**Hand-over after the vineyard visit**

The customer is a start-up that will rent spraying robots to small wine growers. They want machines in growers' hands this season, then 12 a year. They need an electric robot that drives between the vine rows, with a recovery spray tunnel offset over the neighbouring row. Spray that misses the leaves must come back to the tank.

**The vineyard**
- Rows stand 2 m apart or more. The vines are up to 0.5 m thick and 1.6 m high.
- It must treat the row on either side.
- Braced row ends are up to 1.1 m wide at knee height, and the tunnel has to enter over them.
- Slopes reach 15° in any direction. With one wheel on a 150 mm bump, the other three must stay on the ground.
- Expect rain, mud, crop chemicals and daily hosing down.

**The work**
- 100 kg of spray liquid on board, and a spray circuit good for 8 bar.
- 5 km/h with a full tank.
- Three hours of spraying on a charge. Their chargers suit a 51.2 V battery.

**Transport and storage**
- Ready for the trailer, it must fit 2.2 m long by 1.7 m wide and pass a 2.5 m shed door.
- Dry mass 570 kg.
- One person must be able to free a dead robot for towing, without power.

**Safety**
- It works without a driver, with people about. It must stop for a person in its path, and anyone beside it or holding the remote must be able to stop it.
- It may start again only after a deliberate reset.
- If the tunnel catches a post, neither the post nor the robot should be wrecked.

Growers will do the daily cleaning, and the start-up's own two mechanics the repairs.

**Design reasoning**

**What the rows ask for**

The robot drives in the alley and its tunnel hangs over the next row. With 2 m rows, the vine stands 1 m from the alley's middle. I make the body 1,050 mm wide over the tyres and let the tunnel's centre reach 880 mm to either side, so the robot drives 120 mm off centre. That leaves 880 - 250 - 525 = 105 mm between tyre and leaves. It is tight, and steering has to hold it.

My running sum is about 651 kg dry and 756 kg with tank and troughs full. I use 756 kg for the driving loads. The tunnel hangs behind and to one side, so the left wheels carry about 450 kg when it is out to the left.

**Reaching 880 mm from a machine that fits a trailer**

A single fixed rail for ±880 mm of travel would be about 1.9 m long, and the trailer allows 1.7 m. So the boom has two stages. A boom 1.22 m long carries a bar that moves ±440 mm. Two 4 mm wire ropes run from the boom round sheaves in the bar's ends to the tunnel's carriage, which therefore moves twice as far. Wide stainless profile rails carry both stages.

A worm gearmotor drives the bar by pinion and rack: 27 N m on a 19 mm pitch radius gives 1.4 kN. On a 15° cross slope the 58 kg tunnel asks 2 × 58 × 9.81 × sin 15° = 0.3 kN at the bar, and the bar's own weight adds little. The worm holds the tunnel when the power is off.

Boom and tunnel ride on a mast of two box tubes, which slides 300 mm on acetal shoes inside a rear column. The hanging mass is about 125 kg, or 1.23 kN. It sits 0.31 m behind the mast, which makes 0.38 kN m, and with the tunnel right out there is another 0.63 kN m sideways. On shoes 550 mm apart, with friction 0.2, that adds 2 × 1.01 / 0.55 × 0.2 = 0.7 kN. A self-locking 3 kN actuator has half as much again as it needs.

**Four wheels on the ground**

A rigid frame would lift a wheel on the 150 mm bump. Springs would follow it, but under this lopsided load they lean. If they sink 75 mm on average, the 60/40 split makes a 30 mm difference across the 900 mm track, or 60 mm sideways at boom height. I hang each side's two wheels on a rocking beam instead. A balance bar and two links make one beam's front end rise as the other's falls. At ±6.5° the wheels take up 2 × 900 × sin 6.5° = 204 mm of twist.

Each beam swings on a 55 mm S355 pin. The wheels' middle lies 217 mm outside the pin's shoulder: 4.4 kN × 0.217 m = 960 N m, or 59 MPa standing still. A 3 mm fillet eases that corner, but bumps and turning add load, and its fatigue strength has to be worked out.

Steering knuckles would swing each tyre's ends about 100 mm sideways at 30° of lock, and that room would come out of the body. I steer by driving the two sides at different speeds. Each wheel has a 1.5 kW motor with a brake and a 40:1 worm gearbox, rated at 150 N m and 300 N m for short times.
- **Climbing 15°**, with 8% rolling resistance: 2.5 kN in all, 128 N m a wheel on average.
- **Turning on the spot**, the heaviest wheel carries about 271 kg, and with track equal to wheelbase its tyre slides at some 45°. With friction 0.6: 0.6 × 2,660 N × sin 45° × 0.205 m = 231 N m, within the peak only. On a slope the lowest wheel carries more, so the torque for turning there must still be calculated.

A worm can't be pushed backwards, so a dead robot would drag its wheels. Each wheel therefore runs on a bronze bush on its hub, and two M12 bolts lock them together. With those bolts out it rolls free. It then has no brakes and must be chocked or hitched first. Four chocks and a rigid tow bar come with it. The bar forks round the safety scanner and is pinned to both front eyes.

**The tunnel**

The legs are hollow shells, mostly of 0.91 mm stainless sheet, 770 mm apart at their tips. Each swings out 12° on a pin, which opens the tips to about 1.32 m for the row end. Any further and the fan would meet the bar. A 4,500 N actuator pushes 67 mm below the pin when the leg is open, which gives 300 N m. I estimate the leg's weight at 130 N m.

A fan on each shoulder blows down a duct and out through four slots. The jets lean 17° aft, into the other leg's separator: six hooked slats, 37 mm deep at a pitch of 27 mm, so there is no straight way through. The liquid runs into a trough, and a small pump returns it to the tank. Eight nozzles at 0.55 L/min use 4.4 L/min and the tank's agitator 3.5, so a 10 L/min pump covers both.

If a leg catches a post on the way forward, one M4 bolt shears at 2.7 kN. It sits 148 mm from the crown's hinge pin, so it lets go at about 400 N m, or 290 N at a leg's tip. The tunnel swings back and a switch stops the robot. In reverse it doesn't give way. The crown's joint must be redesigned to let go both ways, yet hold when the robot brakes. The guard rail is only 31 mm ahead of the legs, and at 0.1 m/s the 0.2 s of delay alone would take 20 mm. So the computer holds backing to 0.05 m/s: 10 mm of delay and, down a wet 15° slope with friction 0.3, 4 mm of braking. That counts from the signal of the new joint's switch, which must open within the other 17 mm; the present one doesn't open in reverse.

**Making twelve a year**

Twelve a year pays for no tooling. Nearly every part of the structure is laser-cut, folded and welded, or sawn from stock tube. Hull, deck and rocking beams are powder-coated S235, with S355 where pins and links pull. Tank, column, boom and tunnel are 304, because spray and wash water reach them. Shafts, hubs and pins are turned. The air slots and the spray controller's box are sintered in PA12, since their shapes would otherwise need moulds.

Rails, gearboxes, motors, pumps, fans and safety devices are bought.

**Power, cables and stops**

Two 51.2 V, 100 Ah batteries stand in a dry bay at the very front, where their 92 kg balances the tunnel. Cables and hoses climb the column, loop to the boom in a 29 mm conduit and cross to the tunnel in an energy chain of 63 mm radius.

Four stop buttons, the radio stop, a front bumper, a safety laser scanner and the tunnel's switch all open one relay, which drops both contactors. Only the reset button closes it again. From 1.61 m/s the robot needs 0.32 m for 0.2 s of delay and, on firm dry ground, 0.19 m at 0.7 g: 0.51 m. Down a 15° slope, friction of 0.6 leaves only 0.32 g, and it would need 0.73 m, still inside the scanner's 1.2 m field. On wet grass, at 0.35, it would need about 2.0 m, and at 0.3 already 4.6 m, more than the 4 m that the scanner can watch. So wherever it heads down more than 7°, wet or dry, the computer holds it to 0.7 m/s. At 15° and 0.3, which leaves 0.031 g, it then needs 0.14 m for the delay and 0.81 m for braking: 0.95 m. At 7° and full speed it needs 1.07 m. Below 0.29 the field is too short at 15°, and below 0.27 it can't stop there at any speed. Braking tests must show which slopes it has to keep off when they are wet. The computer isn't a safety device, so a safety-rated monitor of speed and tilt must open the relay if the robot passes its limit.

**Assembly and service**

The hull is welded and coated, then takes the rocking beams, finished on the bench. Batteries and deck electrics follow, then the column, the mast with its boom, the bar and the tunnel. Tank, the remaining wiring, bonnet and wheels come last. Six bolts, two plugs and a cable tie free the front wall, and the batteries, once unplugged and unbolted from the floor, slide out forwards. The trough grates lift out for brushing once their strainers are off, six M4 screws a leg.

**Check against the brief**

- Dry mass 570 kg: **missed**, about 656 kg with its wiring. Can your trailers carry the extra 86 kg, plus ballast?
- Trailer space: **met**, 1.87 of 2.2 m long, and 1.47 of 1.7 m wide over the fans with the tunnel centred.
- Shed door: **met**, 2.20 of 2.5 m to the aerial's tip with the boom lowered.
- Vines 1.6 m high, 0.5 m thick: **met**. Raised fully, the lowest cable under the crown hangs at about 1.83 m, and the legs' tips stand 770 mm apart.
- Either side, 2 m rows: **met** in size, with the 105 mm margin above. Whether the steering holds it on a slope is **to be tested**.
- Row ends 1.1 m wide: **missed**. The tips open to about 1.32 m, but the tyres run into the brace: 880 - 550 - 525 = -195 mm. With this body the tunnel must reach at least that much further, and the ballast must grow with it. Two such ends in 2 m rows leave only 900 mm, so there the body must get narrower, whatever the reach, and will stand less firmly on slopes: how far apart are rows with such ends?
- 5 km/h: **met** on the level, uphill and down slopes of up to 7°, 1.61 m/s is 5.8 km/h. **Missed** down steeper slopes, where it is held to 2.5 km/h. To lift that limit the scanner needs a longer field downhill: at 5 km/h, 15° and friction 0.3 the robot takes 0.28 + 3.18 = 3.5 m, and the scanner can watch 4 m.
- 15° slopes: **met** straight up and straight across: climbing takes 128 of 150 N m, and from the estimate below a wheel unloads there at atan(1.41 × tan 14°) = 19°. **Missed** diagonally: with an empty tank and the tunnel out, I estimate that a wheel unloads at 14°. There the tunnel must be drawn in. Ballast low at the front must keep all wheels loaded at 15°; how much has to be worked out.
- 150 mm bump: **met**, 204 mm.
- 100 kg of liquid: **met**, the tank holds 104 L.
- 8 bar: **to be tested**. Pump and valves are rated for 8 and 10 bar.
- Three hours: **to be tested**. Driving takes about 1.4 kW, fans 0.7, pumps and electronics 0.4; 10.2 kWh / 2.5 kW gives four hours. The batteries suit their 51.2 V chargers; at the socket's 20 A, 200 Ah takes ten hours.
- Spray recovery: **to be tested** in leaf.
- Rain, chemicals and daily hosing: **to be tested**.
- Towing without power: **met**, by eight bolts.
- Stop buttons and reset: **met**. Stop by remote: **to be tested**. The receiver is built in, and the hand unit is the one paired with it, with a stop button and the button for backing. Its range between leafy rows has to be measured. The relay's cable to the computer has no free core for the backing button yet.
- Stopping for people: **to be tested** ahead of the body. Down a wet 15° slope with friction 0.3 it needs 0.95 m at 0.7 m/s, and the field is 1.2 m. **Missed** there below 0.29, where the field is too short. **Missed** ahead of the outer leg: the field is 1.35 m wide, so it doesn't cover that leg's path. **Missed** behind: nothing watches the rear, so it backs only at 0.05 m/s while a button on the remote is held. Each leg and the rear need a safety scanner of their own.
- Caught tunnel: **to be tested** forwards, **missed** in reverse.
- Daily cleaning by growers: **to be tested**. If six screws a trough are too many, grates and strainers need quick fasteners.
- In growers' hands this season: **not shown**. The missing pieces below need a dated plan first.

The model that follows doesn't have the scanners on the legs and at the rear, the monitor of speed and tilt, the backing button's core, the remote's hand unit, the tow bar, the chocks, the ballast, the crown's new joint or the longer reach yet. Don't release it before these, the row ends and the trailers' load are settled and the braking tests are done.

design.py (build123d, millimetres) builds the pieces and their assembly, and ends with product, the parts list, where each made piece names the folder of its shop programs. Its other words: bodies: what moves as one, the first standing still; joins: how the copies of a body hold; joints: a tree, each at 0 in the pose drawn; stops: copies that meet at the end of a range; loops: pins that close a linkage; couples: gears, screws, belts and cables; rolls: how it runs on the floor; cables: drawn only; order: each copy with the way it comes from, and how far; show: about six seconds of the product at work; along: threaded on before the wire is fixed; carries: the load of its use; yearly: how many are made in a year; spec: the ratings, loads, sizes and flows of such a product; drives: what moves each axis; tools: tool points with their payload; unit: two parts of one bought reducer or screw; harnesses: wires and cables with their ends, holds and runs, cut to length. Part 1 of 7:

FILE: design.py
"""Electric vineyard robot with an offset recovery spray tunnel. x is to the right, y forward, z up.

Machined and bought pieces stand on their own axis. The sheets of a weldment share that weldment's origin.
"""
import math
from functools import cache
from itertools import combinations, groupby

from build123d import *

RIGHT, FORE, UP = Vector(1, 0, 0), Vector(0, 1, 0), Vector(0, 0, 1)
LEFT, AFT, DOWN = -RIGHT, -FORE, -UP
SIDES = (1, -1)
CORNERS = [(side, end) for side in SIDES for end in SIDES]
CUT = Mode.SUBTRACT
ON_BASE = (Align.CENTER, Align.CENTER, Align.MIN)


def spot(point, way=UP, across=None):
    """A place whose z points along way, and whose x points across."""
    return Plane(origin=point, x_dir=across, z_dir=way).location


def both_sides(places, flip=1):
    """The places and their mirror images; flip -1 turns a flat plate over."""
    other = lambda v: Vector(-v.X, v.Y, v.Z)
    return [*places, *[spot(other(p.origin), other(p.z_dir) * flip, other(p.x_dir)) for p in map(Plane, places)]]


def within(frames, places):
    return [frame * place for frame in frames for place in places]


def grid(x, y, z=0):
    return [Pos(i * x, j * y, z) for i, j in CORNERS]


def polar(centre, radius, angle):
    return centre[0] + radius * math.cos(math.radians(angle)), centre[1] + radius * math.sin(math.radians(angle))


def mix(a, b, share):
    return a + (b - a) * share


def facet_plane(a, b, c):
    return Plane(origin=a, x_dir=b - a, z_dir=(b - a).cross(c - a))


def onto(plane, point, way):
    """Where a point meets the plane when it is moved along way."""
    return Vector(point) + way * ((plane.origin - Vector(point)).dot(plane.z_dir) / way.dot(plane.z_dir))


def edges_of(corners):
    return list(zip(corners, [*corners[1:], corners[0]]))


def normal_of(corners):
    return sum((a.cross(b) for a, b in edges_of(corners)), Vector()).normalized()


def inset(corners, amounts):
    """A flat polygon with its edges moved inward, all by one amount or each by its own."""
    corners = [Vector(c) for c in corners]
    amounts = amounts if isinstance(amounts, list) else [amounts] * len(corners)
    inward = [normal_of(corners).cross(b - a).normalized() for a, b in edges_of(corners)]
    moved = []
    for k, corner in enumerate(corners):
        m, n, p, q = inward[k - 1], inward[k], amounts[k - 1], amounts[k]
        cosine = m.dot(n)
        moved.append(corner + (m * (p - q * cosine) + n * (q - p * cosine)) / (1 - cosine ** 2))
    return moved


# ---- Stock and standard sizes
T_SLAT, T_SKIN, T_PANEL, T_TANK, T_SHELL, T_FRAME, T_PLATE, T_FLAT, T_FOOT, T_PAD, TUBE_WALL = 0.61, 0.91, 1.21, 1.52, 1.9, 3.04, 4.76, 6.35, 9.53, 12.7, 3
BEND_RATIO, SEAM = 1.3, 0.25  # inside radius in thicknesses; half the gap of a folded corner
EDGE_BREAK = 0.3  # on cut edges, a third of the thickness at most. Small sheet pieces are tumbled, large or limp ones deburred by hand; drawn where a hand meets these
GRINDING = 0.35  # stock on a face or a diameter that is ground
PITCH = {3: 0.5, 4: 0.7, 5: 0.8, 6: 1, 8: 1.25, 10: 1.5, 12: 1.75}
CLEAR = {3: 3.4, 4: 4.5, 5: 5.5, 6: 6.6, 8: 9, 10: 11, 12: 13.5}
G18, G14, G12, UNC58, PANEL_THREAD, NECK_THREAD = (9.728, 0.907), (13.157, 1.337), (20.955, 1.814), (15.875, 2.309), (22, 1.5), (100, 3)  # diameter, pitch
GLAND_THREAD, TRIP_THREAD, PANEL_HOLE, LEAD_HOLE, TAPPING_PILOT = (12, 1.5), (12, 1), 22.3, 20, 2.3
CLINCH, CLINCH_BODY = {4: 5.4, 5: 6.4, 6: 8.7}, {4: (7.9, 2), 5: (8.7, 2), 6: (11, 4)}  # self-clinching nuts: hole; diameter and height
GLAND_BORE, FITTING_H, SENSOR_H, PANEL_DEPTH, AERIAL_FOOT, TRUNK_D = 7, 20, 45, 42, 130, 29  # bought fittings
END_THREAD = (12, 24)  # blind thread: diameter, depth
E_CLIP = {10: (8, 16, 1), 16: (12, 23, 1.3), 18: (12, 23, 1.3)}  # DIN 6799, by pin: groove, outside, thickness

# ---- Hull and deck
HULL_X, HULL_Y, HULL_Z, DECK_Z, DECK_X = 205, 520, 140, 480, 485
HULL_DRAIN = 12
HULL_IN, FLOOR_Z, UNDER_DECK = HULL_X - T_PLATE, HULL_Z + T_PLATE, DECK_Z - T_FRAME
DECK_Y, FENDER_Y, FENDER_Z, HATCH_X, HATCH_Y = 540, 620, 405, 190, 135
FENDER = Plane(origin=(0, -DECK_Y, UNDER_DECK), x_dir=RIGHT, z_dir=(0, FENDER_Z - UNDER_DECK, FENDER_Y - DECK_Y))
FENDER_HOLES = [FENDER.location * Pos(side * x, -down) for side in SIDES for x in (290, 350) for down in (45, 88)]
HULL_FRONT, BULKHEAD_Y, TONGUE_X, WALL_X = 640, 150, 245, 232  # a closed, dry battery bay, far forward to balance the tunnel
WALL_FACE, WALL_BOLT_X = HULL_FRONT + T_PLATE, 220
WALL_BOLTS = [spot((side * WALL_BOLT_X, WALL_FACE, z), FORE, UP) for side in SIDES for z in (230, 340, 450)]
BUMPER, BUMPER_AT = (600, 64, 120), spot((0, WALL_FACE, 172), FORE, RIGHT)  # leads the tyres by 110
BUMPER_SCREWS = [spot((x, 0, -T_PLATE), DOWN) for x in (-180, 0, 180)]
FIELD_CASE, FIELD_HEAD, FIELD_AT = (100, 60, 90), (80, 40), spot((0, WALL_FACE, 280), FORE, RIGHT)  # the safety scanner looks out over the bumper, 35 ahead of the tyres
FIELD_SCREWS = within(grid(35, 18, -T_PLATE), [Rot(180, 0, 0)])
BUMPER_LEAD, FIELD_LEAD = (Pos(222, y, DECK_Z) for y in (570, 605))
TOW_REACH, TOW_HALF, TOW_HOLE, TOW_LAP, TOW_Z = 55, 28, 26, 25, 285  # towing and lashing eyes, 10 kN each
TOW_EYES = [spot((side * x, y, TOW_Z), RIGHT, way) for x, y, way in ((WALL_BOLT_X, HULL_FRONT, FORE), (HULL_X + T_FOOT / 2, TOW_LAP - HULL_Y, AFT)) for side in SIDES]
TOW_GAP = 7  # the front eyes stand on the hull's flanges, and the wall's notches clear their welds
SHELF_Z, SHELF_REAR, SHELF_FRONT = 365, -590, -415
NOSE_X, NOSE_TAPER, NOSE_ROWS = 195, 0.47, [(0, 330), (65, 292), (100, 228), (0, 205)]  # out from the end wall, height
NOSE_EDGE = [Vector(NOSE_X - NOSE_TAPER * out, HULL_Y + out, z) for out, z in NOSE_ROWS]
STEP_PLANE = Plane(origin=(0, NOSE_EDGE[0].Y, NOSE_EDGE[0].Z), x_dir=RIGHT, z_dir=RIGHT.cross(NOSE_EDGE[1] - NOSE_EDGE[0])).offset(T_SHELL + T_TANK)
STEP_SCREWS = [Pos(side * 150, 42, T_PANEL) for side in SIDES]
HITCH_AT = spot((0, -HULL_Y, 174), AFT, RIGHT)
HITCH_BOLTS = [Pos(side * 38, 0, T_PAD) for side in SIDES]
ENDS = [Location(), Rot(0, 0, 180)]
NOSE_AT, NOSE_MOUTH, COVER_SEAM = ENDS[1], 128, 7

# ---- Rockers and balance bar
ROCKER_X, PIVOT_Z, ROCK = 298, 270, 6.5  # pivot and swing
AXLE_Y, AXLE_Z = 450, 205
GEAR_HALF, GEAR_FOOT, GEAR_TOP, WORM_UP, GEAR_INPUT, HOLLOW_HALF = 56, 86, 119, 75, 120, 60  # size 075 worm gearbox
BEAM_W, BEAM_H, BEAM_HALF, BEAM_R = 114.3, 50.8, 533, 7
PAD_Z = AXLE_Z + GEAR_TOP - PIVOT_Z
BEAM_Z = PAD_Z + T_PAD
GEAR_HOLES, GEAR_HOLE_D, GEAR_FLANGE, GEAR_WASHER = (45, 60), 11.5, 10.5, 2.5  # feet of the size 075: through holes on 90 x 120
DRAIN_D = 8
PIVOT_D, BOSS_D, BOSS_BORE, BOSS_HALF, BUSH_RIM, BUSH_FLANGE, END_PLAY = 55, 81, 65, 55, 70, 4, 0.4
PIVOT_FILLET, THRUST_T, SEAL_CORD, NIPPLE_AT = 3, 6, 5.3, spot((BOSS_D / 2, 0, 0), RIGHT)
BUSH_PLAY = 0.13  # off each pin; about half of it is left when the bush is pressed in
LUG_X = 42  # close under the beam's side walls
PIVOT_COLLAR = ROCKER_X - HULL_X - BOSS_HALF - BUSH_FLANGE - END_PLAY - THRUST_T
PIVOT_END = ROCKER_X - HULL_X + BOSS_HALF + BUSH_FLANGE + END_PLAY
CROSS_W, SPIGOT_D = 76.2, 63.1
LINK_Z, LINK_LENGTH, LINK_ROD, BALL_W, EYE_REACH, EYE_THREAD, LINK_HOLE = 430, 140, 80, 16, 50, 22, 12.2  # M12 rod ends, 7 kN a link
FORK_GAP, BALANCE_HALF = 24, 36
HORN_W, HORN_BAR, HORN_NOSE, HORN_SLOT = 88, (50.8, 63.5), 16, 36  # it spans the beam's top, so the side walls take the link's pull
HORN_EYE = LINK_Z - PIVOT_Z - BEAM_Z - BEAM_H
HORN_JAW = HORN_BAR[1] - HORN_EYE - FORK_GAP / 2
BALANCE_PIN, BALANCE_BORE, BALANCE_SEAT, BALANCE_END, BALANCE_FLANGE = 18, 24, 40, 24.5, 3
BEARER_GAP = 2 * (BALANCE_END + BALANCE_FLANGE + END_PLAY)
BALANCE_GRIP = BEARER_GAP + 2 * T_FOOT
ROCKERS = [Pos(side * ROCKER_X, 0, PIVOT_Z) for side in SIDES]
LINK_EYES = [Pos(side * ROCKER_X, y, LINK_Z) * Rot(0, 0, turn) for side in SIDES for y, turn in ((0, 0), (LINK_LENGTH, 180))]
BUFFER_D, BUFFER_H, BUFFER_X, BUFFER_Y, BUFFER_KNEE = 60, 25, 280, 435, 38  # a hanging wheel squeezes one by 3, and the tyre has 15 of room
BUFFERS = [Pos(0, 0, PIVOT_Z) * Rot(end * ROCK, 0, 0) * spot((side * BUFFER_X, end * BUFFER_Y, BEAM_Z + BEAM_H + BUFFER_H), DOWN, LEFT * side) for side, end in CORNERS]
GROMMET_HOLE, GROMMETS = 80, [Pos(side * 395, end * 150, DECK_Z) for side, end in CORNERS]

# ---- Wheel drives; along the axle, sizes count outward from the gearbox's middle
TYRE_R, TYRE_W, TYRE_AT, LUG_DEPTH, LUG_ROWS, BEAD_R = AXLE_Z, 150, 152, 13, 24, 101.5  # 16x6.50-8
SHAFT_D, SHAFT_FROM, SHAFT_TO, KEY_W, KEY_H, KEY_L, KEY_SEAT = 35, -HOLLOW_HALF - 2, 185, 10, 8, 45, 12.5  # DIN 6885 key
KEYWAY_TOP = KEY_SEAT + KEY_H + 0.3
GEAR_SPIGOT, HOUSING_FLANGE, HOUSING_END, BEARING_AT, BEARING_D, BEARING_W = 95, 68, 142, 112, 72, 17  # 6207 bearing
CIRCLIP_D, CIRCLIP_T, CIRCLIP_GROOVE, SHAFT_COLLAR = 75, 2.5, 2.65, 104  # DIN 472, 72
HUB_FROM, HUB_FACE, HUB_D, HUB_T, HUB_PILOT, DISC_T = BEARING_AT + BEARING_W, 175, 125, 14, 67, 4  # wheel 4 x 100, pilot 67
JOURNAL_D, FREE_BORE, FREE_LENGTH, DRIVER_T, DRIVE_HOLE = 55, 60, 25, 12, 12.2  # with its two drive bolts out, a wheel turns free on an ISO 3547 bush for towing
HUB_BACK = HUB_FACE - HUB_T
FREE_END = HUB_BACK + FREE_LENGTH
HUB_END = FREE_END + END_PLAY
WHEEL_BOLTS, DRIVE_BOLTS = ([Pos(*polar((0, 0), 50, a), HUB_FACE + DISC_T) for a in angles] for angles in (range(45, 360, 90), (90, 270)))
HOUSING_SCREWS = [Pos(*polar((0, 0), 57.5, a), HOUSING_FLANGE) for a in range(45, 360, 90)]
MOTOR_W, MOTOR_L, MOTOR_SCREWS, GEAR_RATIO = 110, 235, grid(46, 46, 10), 40
GEARBOXES = [spot((side * ROCKER_X, end * AXLE_Y, AXLE_Z), UP, LEFT * end) for side, end in CORNERS]
AXLES = [spot((side * ROCKER_X, end * AXLE_Y, AXLE_Z), RIGHT * side, UP) for side, end in CORNERS]
MOTORS = [spot((side * ROCKER_X, end * (AXLE_Y - GEAR_INPUT), AXLE_Z + WORM_UP), AFT * end, RIGHT * side) for side, end in CORNERS]

# ---- Bonnet: the corners of its right half, on the inside of the sheet
SILL_Z, SHOULDER_X, SHOULDER_Z, RIDGE_X, RIDGE_Z, FLANK_REAR, BONNET_REAR, LID_Z = 520, 425, 855, 215, 950, -438, -560, 985
SILL_REAR, SILL_FRONT = Vector(DECK_X, FLANK_REAR, SILL_Z), Vector(DECK_X, 355, SILL_Z)
SHOULDER_REAR, SHOULDER_FRONT = Vector(SHOULDER_X, FLANK_REAR, SHOULDER_Z), Vector(SHOULDER_X, 170, SHOULDER_Z)
RIDGE_REAR, RIDGE_FRONT = Vector(RIDGE_X, BONNET_REAR, RIDGE_Z), Vector(RIDGE_X, 400, RIDGE_Z)
FLANK = facet_plane(SILL_REAR, SILL_FRONT, SHOULDER_REAR)
ROOF = facet_plane(SHOULDER_REAR, SHOULDER_FRONT, RIDGE_REAR)
QUARTER = facet_plane(SILL_REAR, SHOULDER_REAR, RIDGE_REAR)
SKIRT = Plane.YZ.offset(DECK_X)
TAIL = onto(QUARTER, (0, BONNET_REAR, SILL_Z), RIGHT)
CHEEKBONE, BROW = onto(FLANK, (0, 262, 788), RIGHT), Vector(260, 595, 745)
JOWL = facet_plane(CHEEKBONE, SILL_FRONT, BROW)
CHIN = onto(JOWL, (0, 680, SILL_Z), RIGHT)
FOREHEAD = facet_plane(RIDGE_FRONT, BROW, BROW + LEFT)
ARCH = [(372, DECK_Z - 4), (300, 435), (228, 320), (210, 205)]  # wheel arch: y, z
SKIRT_TOP, SKIRT_FOOT, SKIRT_ROW, KICK_IN = SILL_Z - 3, 138, 502, 30
PANELS = {  # the facet that each loose panel lies on, and its outline
    "door": (FLANK, [onto(FLANK, (0, y, z), RIGHT) for y, z in ((-296, 524), (250, 524), (207, 655), (-20, 745), (-276, 745))]),
    "roof": (ROOF, inset([SHOULDER_REAR, mix(SHOULDER_REAR, SHOULDER_FRONT, 0.72), RIDGE_FRONT, RIDGE_REAR], 6)),
    "quarter": (QUARTER, inset([SILL_REAR, mix(SILL_REAR, SHOULDER_REAR, 0.8), mix(TAIL, RIDGE_REAR, 0.97), TAIL], [22, 6, 6, 3])),
    "skirt": (SKIRT, [Vector(DECK_X, y, z) for y, z in ((-205, 358), (165, 358), (250, SKIRT_ROW + 12), (-296, SKIRT_ROW + 12))]),
}
PANEL_SCREWS = {name: [spot(c + plane.z_dir * (T_SHELL + T_PANEL), plane.z_dir) for c in inset(corners, 12)] for name, (plane, corners) in PANELS.items()}
LEDGE_X, TAIL_SCREWS = 189, [spot((201, BONNET_REAR - T_SHELL - T_PANEL, z), AFT) for z in (555, 610, 850, 905)]
SILL_TABS = (-370, 300)
BONNET_SCREWS = [spot(onto(FLANK.offset(T_SHELL), (0, y, 540), RIGHT), FLANK.z_dir) for y in SILL_TABS]
SKIRT_SCREWS = [spot((DECK_X + T_SHELL, y, SKIRT_ROW), RIGHT) for y in SILL_TABS]
STOP_AT = spot(onto(ROOF.offset(T_SHELL), (395, 115, 0), UP), ROOF.z_dir)
CAMERA_AT = spot(onto(JOWL.offset(T_SHELL), (0, 335, 740), RIGHT), JOWL.z_dir)
CHARGE_AT = both_sides([spot(onto(FLANK.offset(T_SHELL), (0, 282, 595), RIGHT), FLANK.z_dir)])[1]
ISOLATOR_UP, ISOLATOR_HALF, ISOLATOR_SHAFT, ISOLATOR_PLATE = 80, 40, 6, 8  # the isolator's handle stands out through a notch in the nose
ISOLATOR_AT, ISOLATOR_SCREWS = spot((0, HULL_FRONT + 3, DECK_Z + ISOLATOR_UP), FORE, RIGHT), [Pos(side * 23, side * 27, ISOLATOR_PLATE) for side in SIDES]
STAY_LEAN, STAY_DROP = math.degrees(math.asin(JOWL.z_dir.Z)), SILL_Z + T_SHELL * JOWL.z_dir.Z - DECK_Z
STAY_HEEL = STAY_DROP * math.tan(math.radians(STAY_LEAN))
STAYS = both_sides([spot(mix(SILL_FRONT, CHIN, 0.44) + JOWL.z_dir * T_SHELL, UP, (CHIN - SILL_FRONT).cross(UP))])
STAY_SCREWS = [Rot(0, -STAY_LEAN, 0) * spot((T_SHELL, 0, 15), RIGHT), Pos(STAY_HEEL + 17, 0, T_SHELL - STAY_DROP)]  # into the nose, into the deck
LID_REAR, LID_FRONT, LID_TOP_X, LID_FOOT_X = -396, 392, 140, 186
LID_SCREWS = [Pos(side * 201, y, RIDGE_Z + 2 * T_SHELL) for side in SIDES for y in (-360, 0, 360)]
LID_COVER_AT, LID_COVER_HALF = Pos(0, -220, LID_Z + T_SHELL), 80
LID_COVER_SCREWS = grid(LID_TOP_X - 20, LID_COVER_HALF - 12, T_PANEL)
SCANNER_AT, SCANNER_HALF, SCANNER_REAR, SCANNER_FRONT, VISOR_Z = Pos(0, 535, LID_Z), 75, 406, 610, 1080
SCANNER_SCREWS = [SCANNER_AT * place for place in grid(43, 43, 4)]
VISOR_SCREWS = [Pos(side * 50, 292, LID_Z + T_SHELL + T_FRAME) for side in SIDES]
SCANNER_HOLE, SCANNER_LEAD = 50, spot(onto(FOREHEAD.offset(T_SHELL), SCANNER_AT.position + AFT * 25, UP), FOREHEAD.z_dir)

# ---- Tank and batteries
TANK_X, TANK_REAR, TANK_FRONT, TANK_TOP, BEARER_W, BEARER_H, BEARER_HALF = 215, -250, 390, 905, 38.1, 76.2, 250  # 104 litres
SUMP_Y, KEEL_Z, KEEL_HALF, TANK_LEDGE = (TANK_REAR + TANK_FRONT) / 2, 495, 35, 50  # the floor falls 15 degrees from both ends to the outlet
BEARER_YS = (TANK_REAR + 20, TANK_FRONT - 20)
TANK_FLOOR = DECK_Z + BEARER_H + T_TANK
TANK_SLOPE = Plane(origin=(0, SUMP_Y - KEEL_HALF, KEEL_Z), z_dir=(0, KEEL_Z - TANK_FLOOR, TANK_REAR + TANK_LEDGE - SUMP_Y + KEEL_HALF)).offset(T_TANK)
NECK_AT, NECK_H, NECK_BORE, NECK_GRIP, SIEVE_D, TANK_LAND = Pos(0, 205, TANK_TOP + T_TANK), 107, 91, 22, 83, 5
NECK_HOLE, NECK_SEAL = 104, 2.4  # in the lid; the neck squeezes the grommet's wall by a sixth
TANK_PORTS = [*[spot((x, TANK_REAR - T_TANK, 875), AFT) for x in (55, 5)], spot(onto(TANK_SLOPE, (10, -70, 0), UP), TANK_SLOPE.z_dir, RIGHT)]  # G1/4: return, bypass, level sensor
TANK_BOSSES = [spot((0, SUMP_Y, KEEL_Z - T_TANK), DOWN), spot((-120, TANK_REAR - T_TANK, 580), AFT)]  # G1/2: outlet, agitator
PORT_H, TAIL_H, SUCTION_BORE, TANK_BOLT_X = 14, 32, 10, 236
TANK_SCREWS = [Pos(side * TANK_BOLT_X, y, DECK_Z + TUBE_WALL) for y in BEARER_YS for side in SIDES]
VALVE_AT, FILTER_AT, VALVE_Z = Pos(85, -462, FLOOR_Z), Pos(-75, -462, FLOOR_Z), 110  # both lie behind the nose's cover
FILTER_SCREWS = [spot((side * 25, 0, -T_PLATE), DOWN) for side in SIDES]
BATTERY, BATTERY_BOLTS = (190, 440, 280), within(grid(60, 170, -T_PLATE), [Rot(180, 0, 0)])
BATTERIES = [Pos(side * 98, 380, FLOOR_Z) for side in SIDES]

# ---- Column and mast
FOOT_Z, COLUMN_TOP, COLUMN_X, COLUMN_REAR, WING_Y = SHELF_Z + T_FOOT, 1622, 183, -640, -590
SPINE_FOOT, SPINE_TOP, SPINE_BEVEL = 86, 112, 52  # half widths of the cladding's rear face
COLUMN_FRONT, KNEE_Z, COLUMN_BROW, FOOT_RIB_X = -402, 960, -495, 146
FOOT_BOLTS = [Pos(side * 162, y, FOOT_Z) for side in SIDES for y in (-568, -495, -440)]
SPOUT_AT, SPOUT_BORE = spot((0, COLUMN_REAR + 18, SHELF_Z), DOWN), 14  # drains the column
GUIDE_DRAIN = 24  # a half-round notch in the guide's foot lets rain and wash water out to the spout
MAST_X, MAST_REAR, MAST_W, MAST_D, MAST_FOOT, BOOM_TOP, LIFT = 95, -594, 31.75, 50.8, 790, 1919, (-100, 200)  # travel
MAST_Y = MAST_REAR + MAST_D / 2
SHOE_T, SHOE_L, SHOE_LEG, SHOE_PLAY, SHOE_ZS, SHOE_SEAT = 7, 60, 20, 0.5, (830, 1380), 3
MAST_TOP = BOOM_TOP + T_FLAT - T_PAD
SHOE_BEVEL, SHOE_POCKET = 3, 11
SHOES = [spot((side * (MAST_X + MAST_W / 2), MAST_Y, z), RIGHT * side, UP) for side in SIDES for z in SHOE_ZS]
SHOE_SCREWS = [Pos(side * 16, 0, SHOE_SEAT) for side in SIDES]
GUIDE_HALF = MAST_D / 2 + SHOE_T + SHOE_PLAY
GUIDE_X, GUIDE_LIP = MAST_X + MAST_W / 2 + SHOE_T + SHOE_PLAY, 26
PANEL_Y, PANEL_X, PANEL_TOP = MAST_Y + GUIDE_HALF + 2 * T_FRAME, 146, 1270  # the face that carries the pumps
LATTICE_PITCH, LATTICE_NODE, LATTICE_BAR, LATTICE_LAP = 260, 1755, 12, 8  # it laps the tubes' rear faces, 8 clear of the lift's motor
LIFT_Y, EAR_REACH, EAR_GAP, PIN_D = -566, 28, 22, 10
CLEVIS_GRIP = EAR_GAP + 2 * T_PLATE
LIFT_EYES = [spot((0, LIFT_Y, PANEL_TOP + T_FOOT + EAR_REACH), LEFT, UP), spot((0, LIFT_Y, MAST_TOP - EAR_REACH), LEFT, DOWN)]
LIFT_SPAN = (LIFT_EYES[1].position - LIFT_EYES[0].position).Z
GUARD_W, GUARD_Y, GUARD_Z, GUARD_X, GUARD_END, GUARD_R = 25.4, -656, 525, 395, 80, 80
GUARD_WALL, GUARD_CORNER, GUARD_HOLE = 1.6, 3, 8
GUARD_PATH = [(GUARD_X + GUARD_END, GUARD_END), (GUARD_X, 0, GUARD_R), (-GUARD_X, 0, GUARD_R), (-GUARD_X - GUARD_END, GUARD_END)]
GUARD_FACE, GUARD_JOINT = GUARD_Y + GUARD_W / 2, COLUMN_X + T_SHELL
GUARD_BOLTS = [spot((0, y, z), RIGHT, UP) for y, z in ((-630, 26), (-616, 0))]
COLUMN_DOOR_ZS = (965, 1330)
COLUMN_DOOR_SCREWS = [spot((COLUMN_X - 10, WING_Y - 2 * T_SHELL, z), AFT) for z in COLUMN_DOOR_ZS]
COLUMN_LATCH_SCREWS = [spot((COLUMN_X + 2 * T_SHELL, y, z), RIGHT) for y, z in ((-430, 1040), (-502, 1560))]
TRUNK_AT, TRUNK_HOLE, AERIAL_AT = Pos(-50, -519, COLUMN_TOP + T_FRAME), 36, Pos(85, -435, COLUMN_TOP + T_FRAME)
COLUMN_SLOPE = Plane(origin=(0, COLUMN_FRONT, KNEE_Z), z_dir=(0, COLUMN_TOP - KNEE_Z, COLUMN_FRONT - COLUMN_BROW)).offset(T_SHELL)
AERIAL_LEAD = spot(onto(COLUMN_SLOPE, (AERIAL_AT.position.X, 0, 1420), FORE), COLUMN_SLOPE.z_dir)
RESET_AT, JOG_AT = (spot(onto(COLUMN_SLOPE, (x, 0, z), FORE), COLUMN_SLOPE.z_dir, RIGHT) for x, z in ((45, 1200), (145, 1340)))
MAST_HOLE = 10
FLANK_EDGE, FLANK_NOTCH = -525, 925  # under the bonnet the column's sides are cut back, so a hand reaches the pumps

# ---- Boom, bar and crown
BOOM_HALF, BOOM_FOOT, BOOM_REAR, BOOM_FRONT, RAIL_Y, ROPE_Y = 605, 1838, -939, -808, -877, -918
SHIFT, SHIFT_MOST = -436, 440  # the bar's place; the tunnel goes twice as far
GUIDE_H, RAIL_W, RAIL_H, RAIL_PITCH, RAIL_ROW, RAIL_SEAT = 27, 42, 15, 60, 12, 10  # wide profile rail, size 27
BLOCK_W, BLOCK_L, BLOCK_GAP, BLOCK_HOLES = 62, 73, 4, (16, 23)  # each block bears 420 N m of roll
BAR_HALF, BAR_H, BAR_REAR, BAR_FRONT, SHEAVE_R = 580, 50, -929, -835, 29
SEAT_T, BED_T = T_PLATE - 2 * GRINDING, 1
BAR_TOP = BOOM_TOP - T_FRAME - BED_T - SEAT_T - GUIDE_H
BAR_Z, BAR_Y, BAR_W = BAR_TOP - BAR_H / 2, (BAR_REAR + BAR_FRONT) / 2, BAR_FRONT - BAR_REAR
BAR = Pos(SHIFT, BAR_Y, BAR_Z)
BAR_FACES = [Location(), Rot(0, 180, 0)]
BAR_SCREWS, SPACER_THREAD = [spot((side * 518, -BAR_W / 2, 0), AFT) for side in SIDES], (5, 10)
RAIL_HOLES = [Pos(k * RAIL_PITCH, side * RAIL_ROW, RAIL_SEAT) for k in range(-9, 10) for side in SIDES]
RAILS = [BAR * face * Pos(0, RAIL_Y - BAR_Y, BAR_H / 2) for face in BAR_FACES]
RAIL_STOP, RAIL_STOP_SCREWS = (14, 56), [Pos(0, side * 12, T_PAD) for side in SIDES]  # keeps the blocks on the rail if a rope or the drive fails
RAIL_STOPS = [Pos(side * (BAR_HALF + 1 + RAIL_STOP[0] / 2), 0, 0) for side in SIDES]
BOOM_BLOCKS = [Pos(side * 103, RAIL_Y, BAR_TOP) for side in SIDES]
BOOM_BLOCK_SCREWS = within(BOOM_BLOCKS, grid(*BLOCK_HOLES, GUIDE_H + SEAT_T + BED_T + T_FRAME + T_FLAT))
MODULE, PINION_TEETH, PINION_W, PINION_BORE, BACKLASH, PINION_X = 2, 19, 19, 12, 0.2, 105
TOOTH = math.pi * MODULE
RACK_W, RACK_GAPS, RACK_Z, RACK_HOLE_Z = 19.05, 145, 1846, 8
RACK_AT = Pos(PINION_X - (RACK_GAPS // 2 - 3) * TOOTH, BAR_FRONT, RACK_Z)
RACK_SCREWS = [spot((k * 210, RACK_W, RACK_HOLE_Z), FORE) for k in range(-2, 3)]
PINION_AT = spot((PINION_X, BOOM_FRONT, RACK_Z + RACK_W - MODULE + MODULE * PINION_TEETH / 2), FORE, RIGHT)
SHIFT_MOTOR, MESH_SCREWS = PINION_AT * Pos(0, 0, T_FLAT), [Pos(x, y, T_FLAT) for x, y in ((64, 37), (-64, 37), (-64, -12))]
SHIFT_SCREWS, SHIFT_SPIGOT, PINION_KEYWAY = grid(46, 18, 6), 44, (4, 7.8)
# The pinion slides onto the gear motor's keyed shaft (H7/f7). A sunk keeper and a screw in the shaft's centre thread (DIN 332 M4) clamp it to the shoulder
PINION_L, PINION_HUB, PINION_KEEPER, PINION_RECESS, PINION_PLAY, SHIFT_SHOULDER, SHIFT_KEY_L, SHIFT_THREAD = 26, 24, 18, 5.5, 0.03, 17, 18, (4, 10)
PINION_FROM = BAR_FRONT + 1 - BOOM_FRONT - T_FLAT
SHIFT_TIP, PINION_KEEPER_AT = PINION_FROM + PINION_RECESS + 0.5, SHIFT_MOTOR * spot((0, 0, PINION_FROM + PINION_RECESS), DOWN)
ROPE_D, GROOVE_R, ANCHOR_X, ANCHOR_RISE, SWAGE_END, STUD_BASE, STUD_TOP = 4, 2.5, 26, 16, 48, 5, 25
ARM_W, ARM_H, ARM_Z, ARM_REAR, ARM_FRONT = 101.6, 63.5, BOOM_TOP + T_FLAT, -920, -545
ARM_WALL, ARM_R, ARM_LAP, HEAD_RIM = T_PLATE, 7, 125, 10  # boom and tunnel hang on the arm's lap on the mast head, welded all round
CAP_FOOT, CAP_X, CAP_TOP_X, CAP_Z = 292, 252, 58, 2030
CAP_SCREWS = [Pos(side * 276, y, BOOM_TOP + T_TANK) for side in SIDES for y in (BOOM_REAR + 25, BOOM_FRONT - 25)]
ANTENNAS = [Pos(side * 355, -856, BOOM_TOP) * Rot(0, 0, side * 60) for side in SIDES]
LAMPS = [spot((side * 576, BOOM_REAR, 1897), AFT, RIGHT) for side in SIDES]
LAMP_SCREWS = [Pos(side * 17, -2, 4) for side in SIDES]
PAD_SCREWS, PAD_T, INSERT_D = [spot((x, BOOM_REAR, 1875), AFT, RIGHT) for x in (-300, 0, 300)], 6, 6
BOOM_RIB_X, TRUNK_RISE = 245, 32
TRUNK_END = spot((35, -680, ARM_Z + ARM_H + TRUNK_RISE), RIGHT, UP)
CROWN = Pos(2 * SHIFT, -863, 0)
CARRIAGE_TOP, CARRIAGE_X, CARRIAGE_REAR, APRON_FOOT = BAR_TOP - BAR_H - GUIDE_H, 66, -83, 1722
CROWN_TOP, CROWN_IN, CROWN_BEAM = CARRIAGE_TOP - T_PLATE, 72, (1694, 1748)
CROWN_SHOULDER, CROWN_SKIRT = [(62, 1787), (68, 1794), (100, 1794, 3), (100, 1784)], [(132, 1746), (0, 1708)]
CROWN_BLOCK_X, CROWN_RIB_H = 38, 38  # a thick rib under each block ties the cheeks together against the twist of the two actuators
# Break-back: the crown hangs from the carriage on a cross pin at its rear and one shear bolt at its front. Braking presses its ribs against the carriage.
# A snag of 400 N m (290 N at a leg's tip, half the blocks' rating) cuts the bolt: the tunnel swings back, free for 25 degrees, and its switch stops the robot
BREAK_R, SHEAR_HOLE = 11, 4.1
BREAK_AT = spot((0, BREAK_R - CROWN_IN, CROWN_TOP - BREAK_R), RIGHT, UP)
HANGER_X, HANGER_H = CROWN_BLOCK_X + T_PLATE + END_PLAY, 2 * BREAK_R
CROWN_RIB_X = HANGER_X - END_PLAY - (T_PLATE + T_FOOT) / 2
BREAK_GRIP = 2 * HANGER_X + T_PLATE
SHEAR_AT, TRIP_AT = (spot((x, CROWN_IN + 2 * T_PLATE, 1736), FORE, RIGHT) for x in (0, -36))
CROWN_BLOCKS = [Pos(side * CROWN_BLOCK_X, RAIL_Y - CROWN.position.Y, BAR_TOP - BAR_H) * Rot(0, 180, 0) for side in SIDES]
CROWN_BLOCK_SCREWS = within(CROWN_BLOCKS, grid(*BLOCK_HOLES, GUIDE_H + T_PLATE))
HINGE, HINGE_D, SLEEVE_BORE, SLEEVE_D, SLEEVE_HALF, LEG_OPEN = (82, 1780), 16, 18, 25, CROWN_IN - 1 - END_PLAY, 12  # any wider, and the fan would meet the bar
CROWN_SCREWS = [spot((x, -CROWN_IN - T_PLATE, z), AFT) for x, z in ((-45, 1733), (0, 1738), (0, 1720), (45, 1733))]
HINGE_GRIP = 2 * (CROWN_IN + T_PLATE)
PUSH_Z, PUSH_Y, PUSH_BASE = 1706, 38, -45  # line of a leg's actuator
EAR_ARCH, EAR_ARCH_R, FORK_TOP, FORK_PLAY = 52, 24, HANGER_H + 3, 0.2  # each ear arches over the actuator's motor, and forks round its rib below the hanger
TRAY_Z, TRAY_X, TRAY_FRONT, CARRIER_Y = 1754, 52, 258, 180
CHAIN_Y, CHAIN_W, CHAIN_H, CHAIN_R, CHAIN_LOOP_X, CHAIN_SAG, CHAIN_LINK, CHAIN_TIE = -763, 46, 23, 63, -980, 32, 30, 33
GLIDE_Z, GLIDE_HALF = 1818, 560  # the lower run lies on a shelf that travels with the bar, above the opened legs' fans
GLIDE_SCREWS = [spot((k * 270, BAR_W / 2 - 8, -BAR_H / 2 - T_TANK), DOWN) for k in range(-2, 3)]
CHAIN_FIXED = Pos(-102, CHAIN_Y, GLIDE_Z + 2 + 2 * CHAIN_R)  # the ends lie two radii apart, each on a bracket inside the loop
CHAIN_MOVING = spot((2 * SHIFT + 60, CHAIN_Y, GLIDE_Z + 2 + CHAIN_H), DOWN, RIGHT)
CHAIN_TURN, CHAIN_TAB = CHAIN_MOVING * Pos(80, -30) * Rot(0, 0, -55), 20  # a tie here holds the node's cables off the sliding shelf's edge
CHAIN_FOOT, ARM_SLEEVE_D = 5, 32
CHAIN_SCREWS = [spot((12, side * 18, -T_FRAME), DOWN) for side in SIDES]

# ---- Tunnel legs: x counts outward from the tunnel's middle
LEG_REAR, LEG_FRONT, DUCT_REAR, ROOT_X, ROOT_W, ROOT_H, ROOT_R, ROOT_Z = -1100, -700, -920, 150, 38.1, 76.2, 5, 1720
LEG_Y, LEG_IN = (LEG_REAR + LEG_FRONT) / 2, (LEG_FRONT - LEG_REAR) / 2 - T_SKIN
DUCT_Y, DUCT_IN = (DUCT_REAR + LEG_FRONT - T_SKIN) / 2, (LEG_FRONT - T_SKIN - DUCT_REAR) / 2
BAY_Y, BAY_IN = (LEG_REAR + DUCT_REAR) / 2, (DUCT_REAR - LEG_REAR) / 2 - T_SKIN
BACK_R, TIP_X, TIP_Z, LIP_Z = 552, 385, 423, 488
LEG_BACK = [(ROOT_X, 1765), (754, 1701, BACK_R), (572, 553, 500), (463, TIP_Z), (TIP_X, TIP_Z), (TIP_X, LIP_Z)]
THROAT_R, SOFFIT_ARC = 418, (30, 74)
LEG_THROAT = [(437, 590, 300), (483, 1582, THROAT_R), (ROOT_X, 1671)]
THROAT_CENTRE = tuple(inset([p[:2] for p in LEG_THROAT], THROAT_R)[1])[:2]
SOFFIT_END = polar(polar(THROAT_CENTRE, THROAT_R, SOFFIT_ARC[0]), 10, SOFFIT_ARC[0] - 90)
BACK_CENTRE = tuple(inset([p[:2] for p in LEG_BACK[:3]], BACK_R)[1])[:2]
HOOD_FROM, HOOD_TO, HOOD_TILT, HOOD_LENGTH = polar(BACK_CENTRE, BACK_R + 0.1, 51), polar(BACK_CENTRE, BACK_R + 0.1, 9), 10, 262
HOOD_CORNER = polar(HOOD_FROM, HOOD_LENGTH, -HOOD_TILT)
HOOD_TOP = Pos(HOOD_FROM[0], 0, HOOD_FROM[1]) * Rot(0, HOOD_TILT, 0) * Pos(0, 0, T_PANEL)
FAN_AT, FAN_BORE, FAN_FLANGE, FAN_H = HOOD_TOP * Pos(152, 0, 0), 180, 210, 78
FAN_SCREWS = [Pos(*polar((0, 0), 99, a), 3) for a in range(45, 360, 90)]
FAN_TAB_AT, FAN_TAB_SCREWS = Rot(0, 0, 150) * Pos(0, 0, FAN_H), [Pos(98, side * 11, T_PANEL) for side in SIDES]
STOP_BOX_AT, STOP_BOX, STOP_BOX_SCREWS = HOOD_TOP * Pos(212, 0, -26), (56, 42, 42), [(-17, 13), (17, -13)]
DUCT_FOOT, DUCT_LEAN, DUCT_LENGTH = (457, 545), 2.4, 1063
DUCT_FACE = Pos(DUCT_FOOT[0], 0, DUCT_FOOT[1]) * Rot(0, DUCT_LEAN - 90, 0)  # x up the duct, z toward the vines
SLOT_L, SLOT_W, SLOT_H, SLOT_Y, SLOT_XS = 145, 26, 38, -728, [104 + 220 * k for k in range(4)]
SLOT_SCREWS = [Pos(side * 82, 0, 3) for side in SIDES]
SLOT_SKEW = 17  # degrees aft: each jet crosses the vines into the other leg's separator
SPRAY_W, SPRAY_Y, SPRAY_FROM, SPRAY_TO, SEAT_H, NOZZLE_FEED = 19.05, -795, 60, 880, 8, 6
NOZZLES = [Pos(x, 0, SPRAY_W / 2) for x in SLOT_XS]
SLAT_X, SLAT_FOOT, SLAT_TOP, SLAT_PITCH, SLAT_COUNT = 508, 620, 1400, 27, 6
SLAT_PATH = [(-30, -16), (0, 21), (30, -16), (24, -21)]  # 10 deeper than the pitch and from wall to wall, so no lane is straight; the hook catches the film
BAFFLE_KNEE = polar(SOFFIT_END, (SOFFIT_END[1] - SLAT_TOP) / math.cos(math.radians(SOFFIT_ARC[0])), SOFFIT_ARC[0] - 90)
VENTS = [(start, start + 6) for start in (60, 67.5, 75)]  # air that has passed the slats rises behind them and leaves here, in degrees round the back
HOSE_Y, HOSE_HALF, HOSE_SLOT = -738, 19, (52, 63)  # where the hoses pass the skin, in degrees round its back
GRATE_Z, STRAINER_X, STRAINER_Y, STRAINER_TOP, STRAINER_TAILS = 483, 420, -765, 40, (8, -8)
PICKUPS = [(STRAINER_X, STRAINER_Y), (445, -1055)]  # one at each end of the trough; a float shuts whichever runs dry
STRAINER_SCREWS = [Pos(0, side * 24, 3) for side in SIDES]
GRATE_BACK, GRATE_PLAY, REST_W = 505, 1, 20
GRATE_SCREWS = [Pos(400, side * (LEG_IN - REST_W / 2), T_SHELL / 2) for side in SIDES]  # the grate lifts out, so the trough can be brushed
TROUGH_DRAIN, TROUGH_DRAIN_Y = spot((410, 0, TIP_Z), DOWN), -725


def legs(y, place=Location()):
    """A place in the right leg and in the left leg, on the plane at y."""
    return [Pos(2 * SHIFT, y, 0) * turn * place for turn in ENDS]


def on_back(angle):
    """A place on a leg's round back."""
    x, z = polar(BACK_CENTRE, BACK_R, angle)
    return Pos(x, 0, z) * Rot(0, 90 - angle, 0)


def on_panel(x, z):
    return spot((x, PANEL_Y, z), FORE, LEFT)


# ---- Sealed units: case, screw feet, places, and sockets (plug, point on the case, way out)
SOCKET_H, FOOT_T = 10, 4
SOCKET_D = {"M8": 10, "M12": 14, "M17": 19, "M23": 25, "SMA": 8, "fitting": 14}
SOCKET_BLOCK = {"SB50": (40, 20), "SB175": (58, 29), "lead": (58, 29)}
UNITS = {
    "Motor controller": ((100, 150, 55), (59, 55), [spot((side * 350, end * 330, DECK_Z), UP, RIGHT * end) for side, end in CORNERS], {
        "motor": ("M23 6", (0, -52, 55), UP), "encoder": ("M12 8", (0, -12, 55), UP), "power": ("SB50", (0, 56, 55), UP),
        "can_a": ("M12 5", (30, 20, 55), UP), "can_b": ("M12 5", (-30, 20, 55), UP)}),
    "Power unit": ((320, 105, 110), (169, 35), [Pos(0, 466, DECK_Z)], {
        **{f"pack{k}": ("lead", (place.position.X, 0, 0), DOWN) for k, place in enumerate(BATTERIES, 1)},
        **{f"drive{k}": ("SB50", (side * 130, end * 26, 110), UP) for k, (side, end) in enumerate(CORNERS, 1)},
        "converter": ("M17 3", (65, 0, 110), UP), "coils": ("M12 8", (25, 0, 110), UP), "fans": ("M17 4", (-20, 0, 110), UP), "charge": ("M23 6", (-70, 0, 110), UP),
        "bus": ("M12 5", (2, -34, 110), UP)}),
    "Computer": ((110, 170, 70), (64, 65), [Pos(-335, 0, DECK_Z)], {
        "gnss1": ("SMA", (35, -65, 70), UP), "gnss2": ("SMA", (0, -65, 70), UP), "radio": ("SMA", (-35, -65, 70), UP),
        "can1": ("M12 5", (35, -22, 70), UP), "can2": ("M12 5", (0, -22, 70), UP), "safety": ("M12 4", (-35, -22, 70), UP),
        "power": ("M12 power 4", (35, 22, 70), UP), "can3": ("M12 5", (0, 22, 70), UP), "scanner": ("M12 8", (-35, 22, 70), UP),
        "camera1": ("M12 8", (20, 62, 70), UP), "camera2": ("M12 8", (-20, 62, 70), UP)}),
    "Converter": ((130, 100, 65), (74, 35), [Pos(335, -48, DECK_Z)], {
        "input": ("M17 3", (-40, 25, 65), UP), "computer": ("M12 power 4", (0, 25, 65), UP), "relay": ("M12 4", (40, 25, 65), UP),
        "spray": ("M12 power 4", (-22, -25, 65), UP), "driver": ("M12 power 4", (22, -25, 65), UP)}),
    "Safety relay": ((162, 75, 45), (90, 25), [Pos(319, 58, DECK_Z)], {
        "aerial": ("SMA", (-64, -18, 45), UP), "reset": ("M12 4", (-32, -18, 45), UP), "power": ("M12 4", (0, -18, 45), UP), "tunnel": ("M12 4", (32, -18, 45), UP), "computer": ("M12 4", (64, -18, 45), UP),
        "field": ("M12 8", (-64, 18, 45), UP), "bumper": ("M12 4", (-32, 18, 45), UP), "coils": ("M12 8", (0, 18, 45), UP), "stop2": ("M12 4", (32, 18, 45), UP), "stop1": ("M12 4", (64, 18, 45), UP)}),
    "Axis driver": ((96, 110, 70), (25, 71), [on_panel(108, 830)], {
        "power": ("M12 power 4", (30, -55, 52), AFT), "can": ("M12 5", (10, -55, 22), AFT), "stop": ("M12 4", (-38, -55, 52), AFT),
        "tunnel": ("M12 8", (28, 55, 52), FORE), "shift": ("M17 6", (-8, 55, 52), FORE), "lift": ("M12 5", (-38, 55, 52), FORE),
        "lamp1": ("M8 3", (11, 55, 20), FORE), "lamp2": ("M8 3", (-11, 55, 20), FORE), "jog": ("M8 3", (-36, 55, 20), FORE)}),
    "Pump": ((100, 190, 100), (25, 112), [on_panel(-55, 500)], {
        "tank": ("fitting", (-22, 48, 100), UP), "bypass": ("fitting", (-32, 80, 100), UP), "stir": ("fitting", (28, 78, 100), UP), "line": ("fitting", (0, 95, 75), FORE),
        "power": ("M12 power 4", (26, 95, 30), FORE), "sensor": ("M8 3", (-26, 95, 30), FORE)}),
    "Return pump": ((90, 190, 85), (25, 112), [on_panel(55, 500)], {
        "tank": ("fitting", (0, 60, 85), UP), "line": ("fitting", (0, 95, 68), FORE), "power": ("M12 power 4", (26, 95, 30), FORE)}),
    "Valve block": ((70, 46, 70), (25, 29), [CROWN * Pos(0, 222, TRAY_Z)], {
        "feed": ("fitting", (35, -11, 58), RIGHT), "return": ("fitting", (35, 11, 58), RIGHT), "coils": ("M8 6", (-35, 0, 58), LEFT),
        **{f"{name}{k}": ("fitting", (side * 35, y, 32), RIGHT * side) for k, side in enumerate(SIDES, 1) for name, y in (("spray", -11), ("sump", 11))}}),
    "Tunnel node": ((70, 66, 56), (25, 39), [CROWN * Pos(0, 131, TRAY_Z)], {
        "power": ("M12 power 4", (35, 20, 18), RIGHT), "bus": ("M12 8", (35, 20, 44), RIGHT), "valves": ("M8 6", (-35, 20, 44), LEFT), "trip": ("M8 4", (-35, 20, 18), LEFT),
        **{f"fan{k}": ("M12 power 4", (side * 35, -14, 42), RIGHT * side) for k, side in enumerate(SIDES, 1)},
        **{f"stop{k}": ("M8 4", (side * 35, -14, 19), RIGHT * side) for k, side in enumerate(SIDES, 1)},
        **{f"leg{k}": ("M8 4", (side * 15, 0, 0), DOWN) for k, side in enumerate(SIDES, 1)}}),
}
DECK_UNITS = ("Motor controller", "Power unit", "Computer", "Converter", "Safety relay")
PANEL_UNITS = ("Pump", "Return pump", "Axis driver")
UNIT_SCREWS = {name: within(places, grid(*feet, FOOT_T)) for name, (_, feet, places, _) in UNITS.items()}
MOTOR_SOCKETS = {"power": ("M23 6", (MOTOR_W / 2, 0, 165), RIGHT), "encoder": ("M12 8", (MOTOR_W / 2, 0, 200), RIGHT)}
SHIFT_SOCKETS, FAN_SOCKETS = {"plug": ("M17 6", (150, 0, 63), UP)}, {"plug": ("M12 power 4", (-FAN_BORE / 2 - 3.5, 0, 66), LEFT)}
LIFT_SOCKETS, PUSH_SOCKETS = {"plug": ("M12 5", (110, 19, -36), FORE)}, {"plug": ("M8 4", (45, -17, 0), AFT)}
ANTENNA_SOCKETS, LAMP_SOCKETS = {"plug": ("SMA", (0, 50, 14), FORE)}, {"plug": ("M8 3", (0, 32, 0), DOWN)}
STOP_SOCKETS = {"plug": ("M8 4", (-STOP_BOX[0] / 2, -STOP_BOX[1] / 2, 0), LEFT)}
AERIAL_SOCKETS = {name: ("SMA", (side * 5.5, 0, -AERIAL_FOOT), DOWN) for name, side in zip(("stop", "data"), SIDES)}
BATTERY_SOCKETS = {"plug": ("SB175", (0, BATTERY[1] / 2 + 18, 140), UP), "bus": ("M12 5", (55, BATTERY[1] / 2 + 18, 140), UP)}

BUMPER_SOCKETS, FIELD_SOCKETS = {"plug": ("M12 4", (250, 0, 0), DOWN)}, {"plug": ("M12 8", (30, -FIELD_CASE[1] / 2, 20), AFT)}
VALVE_SOCKETS = {"tank": ("fitting", (0, 28, VALVE_Z), FORE), "filter": ("fitting", (-25, 0, VALVE_Z), LEFT)}
FILTER_SOCKETS = {"valve": ("fitting", (35, 0, VALVE_Z), RIGHT), "pump": ("fitting", (0, 28, VALVE_Z), FORE)}
BOX_AT, BOX, BOX_WALL, BOX_FEET = on_panel(-62, 840), (170, 130, 44), 3, [Pos(x, 72, FOOT_T) for x in (-70, 72)] + [Pos(75, -72, FOOT_T)]
COLUMN_SCREWS = [screw for name in PANEL_UNITS for screw in UNIT_SCREWS[name]] + within([BOX_AT], BOX_FEET)
BOARD, BOARD_AT, BOARD_HOLES = (146, 76, 1.6), Pos(0, 14, 10), (68, 33)
BOX_POSTS, BOX_STOP, GASKET_T, BOX_LID_T = (BOX[0] / 2 - 7, BOX[1] / 2 - 7), 2, 3, 6  # the lid squeezes the foam by a third
BOX_LID_SCREWS = grid(*BOX_POSTS, BOX[2] + BOX_STOP + BOX_LID_T)
TERMINAL_XS = [22 * k - 55 for k in range(6)]
BOX_GLANDS = [spot((x, -BOX[1] / 2, 17), AFT, RIGHT) for x in TERMINAL_XS]

# ---- Welded bridges for cable ties: the piece that carries each, and its place with x along the cables
BRIDGE_H = 9
BRIDGES = {
    **{f"{name}{k}": (f"Tank side-{SIDES.index(side) + 1}", spot((side * (TANK_X + T_TANK), y, z), RIGHT * side, FORE))
       for name, side, z, ys in (("r", 1, 760, (-220, 0, 190)), ("l", -1, 760, (-190, 0, 190)), ("pr", 1, 660, (-210, 10, 230)), ("pl", -1, 660, (-210, 10, 230)),
                                ("up", -1, 830, (-220, 40, 300)), ("a", 1, 830, (-60, -220))) for k, y in enumerate(ys, 1)},
    **{name: ("Tank top-1", spot((x, TANK_FRONT + T_TANK, 760), FORE, RIGHT)) for name, x in (("fr", 110), ("fl", -110))},
    "rear": ("Tank top-1", spot((-130, TANK_REAR - T_TANK, 830), AFT, RIGHT)), "level": ("Tank top-1", spot((10, TANK_REAR - T_TANK, 600), AFT, UP)),
    "suction": ("Cross tube-1", spot((0, -12, PIVOT_Z + CROSS_W / 2), UP, FORE)), "lift": ("Pump panel-1", spot((100, PANEL_Y, 1150), FORE, UP)), "jog": ("Pump panel-1", spot((138, PANEL_Y, 1150), FORE, UP)),
    **{name: ("Column front-1", spot(onto(COLUMN_SLOPE.offset(-T_SHELL), (place.position.X, 0, z), FORE), -COLUMN_SLOPE.z_dir, RIGHT.cross(COLUMN_SLOPE.z_dir)))
       for name, place, z in (("reset", RESET_AT, 1010), ("a3", AERIAL_AT, 1100))},
    "bow": ("Front wall-1", spot((170, WALL_FACE, 390), FORE, RIGHT)),
    "prow": ("Hull-1", spot((HULL_X, BUMPER_LEAD.position.Y, 340), RIGHT, UP)), **{f"d{k}": ("Deck-1", spot((266, y, DECK_Z), UP, FORE)) for k, y in enumerate((450, 305), 1)},
    **{f"g{k}": ("Cap gable-1", spot((x, BOOM_FRONT, z), FORE, RIGHT)) for k, (x, z) in enumerate(((185, 1936), (-185, 1936), (-10, 2005)), 1)},
    **{name: ("Pump panel-1", spot((TRUNK_AT.position.X, PANEL_Y, z), FORE, UP)) for name, z in (("c1", 1080), ("c2", 1240))},
    **{f"b{k}": ("Boom-1", Pos(side * 465, -822, BOOM_TOP)) for k, side in enumerate(SIDES, 1)},
    **{f"{name}{k + 1}": (f"{piece} {hand}-1", legs(y, place)[k]) for k, hand in enumerate(("right", "left"))
       for name, piece, y, place in (("back", "Skin", -800, on_back(73)), ("hose", "Skin", HOSE_Y, on_back(71)),
                                     ("high", "Duct", STRAINER_Y, DUCT_FACE * Pos(860, 0, 0)), ("mid", "Duct", STRAINER_Y, DUCT_FACE * Pos(500, 0, 0)), ("low", "Duct", STRAINER_Y, DUCT_FACE * Pos(160, 0, 0)))},
}


# ======== Sketches and features

def rounded_path(points, closed):
    """Lines through (x, y) points, with an arc at each corner that has a radius as its third number."""
    flat, stops = [Vector(p[0], p[1]) for p in points], []
    for k, (point, corner) in enumerate(zip(points, flat)):
        if len(point) < 3:
            stops.append([corner])
            continue
        a, b = (flat[k - 1] - corner).normalized(), (flat[(k + 1) % len(flat)] - corner).normalized()
        half, radius = math.radians(a.get_angle(b)) / 2, point[2]
        reach = radius / math.tan(half)
        stops.append([corner + a * reach, corner + (a + b).normalized() * (radius / math.sin(half) - radius), corner + b * reach])
    lines = [Edge.make_line(a[-1], b[0]) for a, b in edges_of(stops)[:None if closed else -1] if (a[-1] - b[0]).length > 1e-6]
    return lines + [Edge.make_three_point_arc(*stop) for stop in stops if len(stop) == 3]


def outline(points, plane=Plane.XY):
    """A closed sketch that faces the way its plane does."""
    anticlockwise = normal_of([Vector(p[0], p[1]) for p in points]).Z > 0
    face = Face(Wire(rounded_path(points if anticlockwise else points[::-1], True)))
    return plane.location * (face if face.normal_at().Z > 0 else -face)


def symmetric(half):
    """The right half of an outline, followed by its left half."""
    return [*half, *[(-p[0], *p[1:]) for p in map(tuple, half[::-1]) if p[0]]]
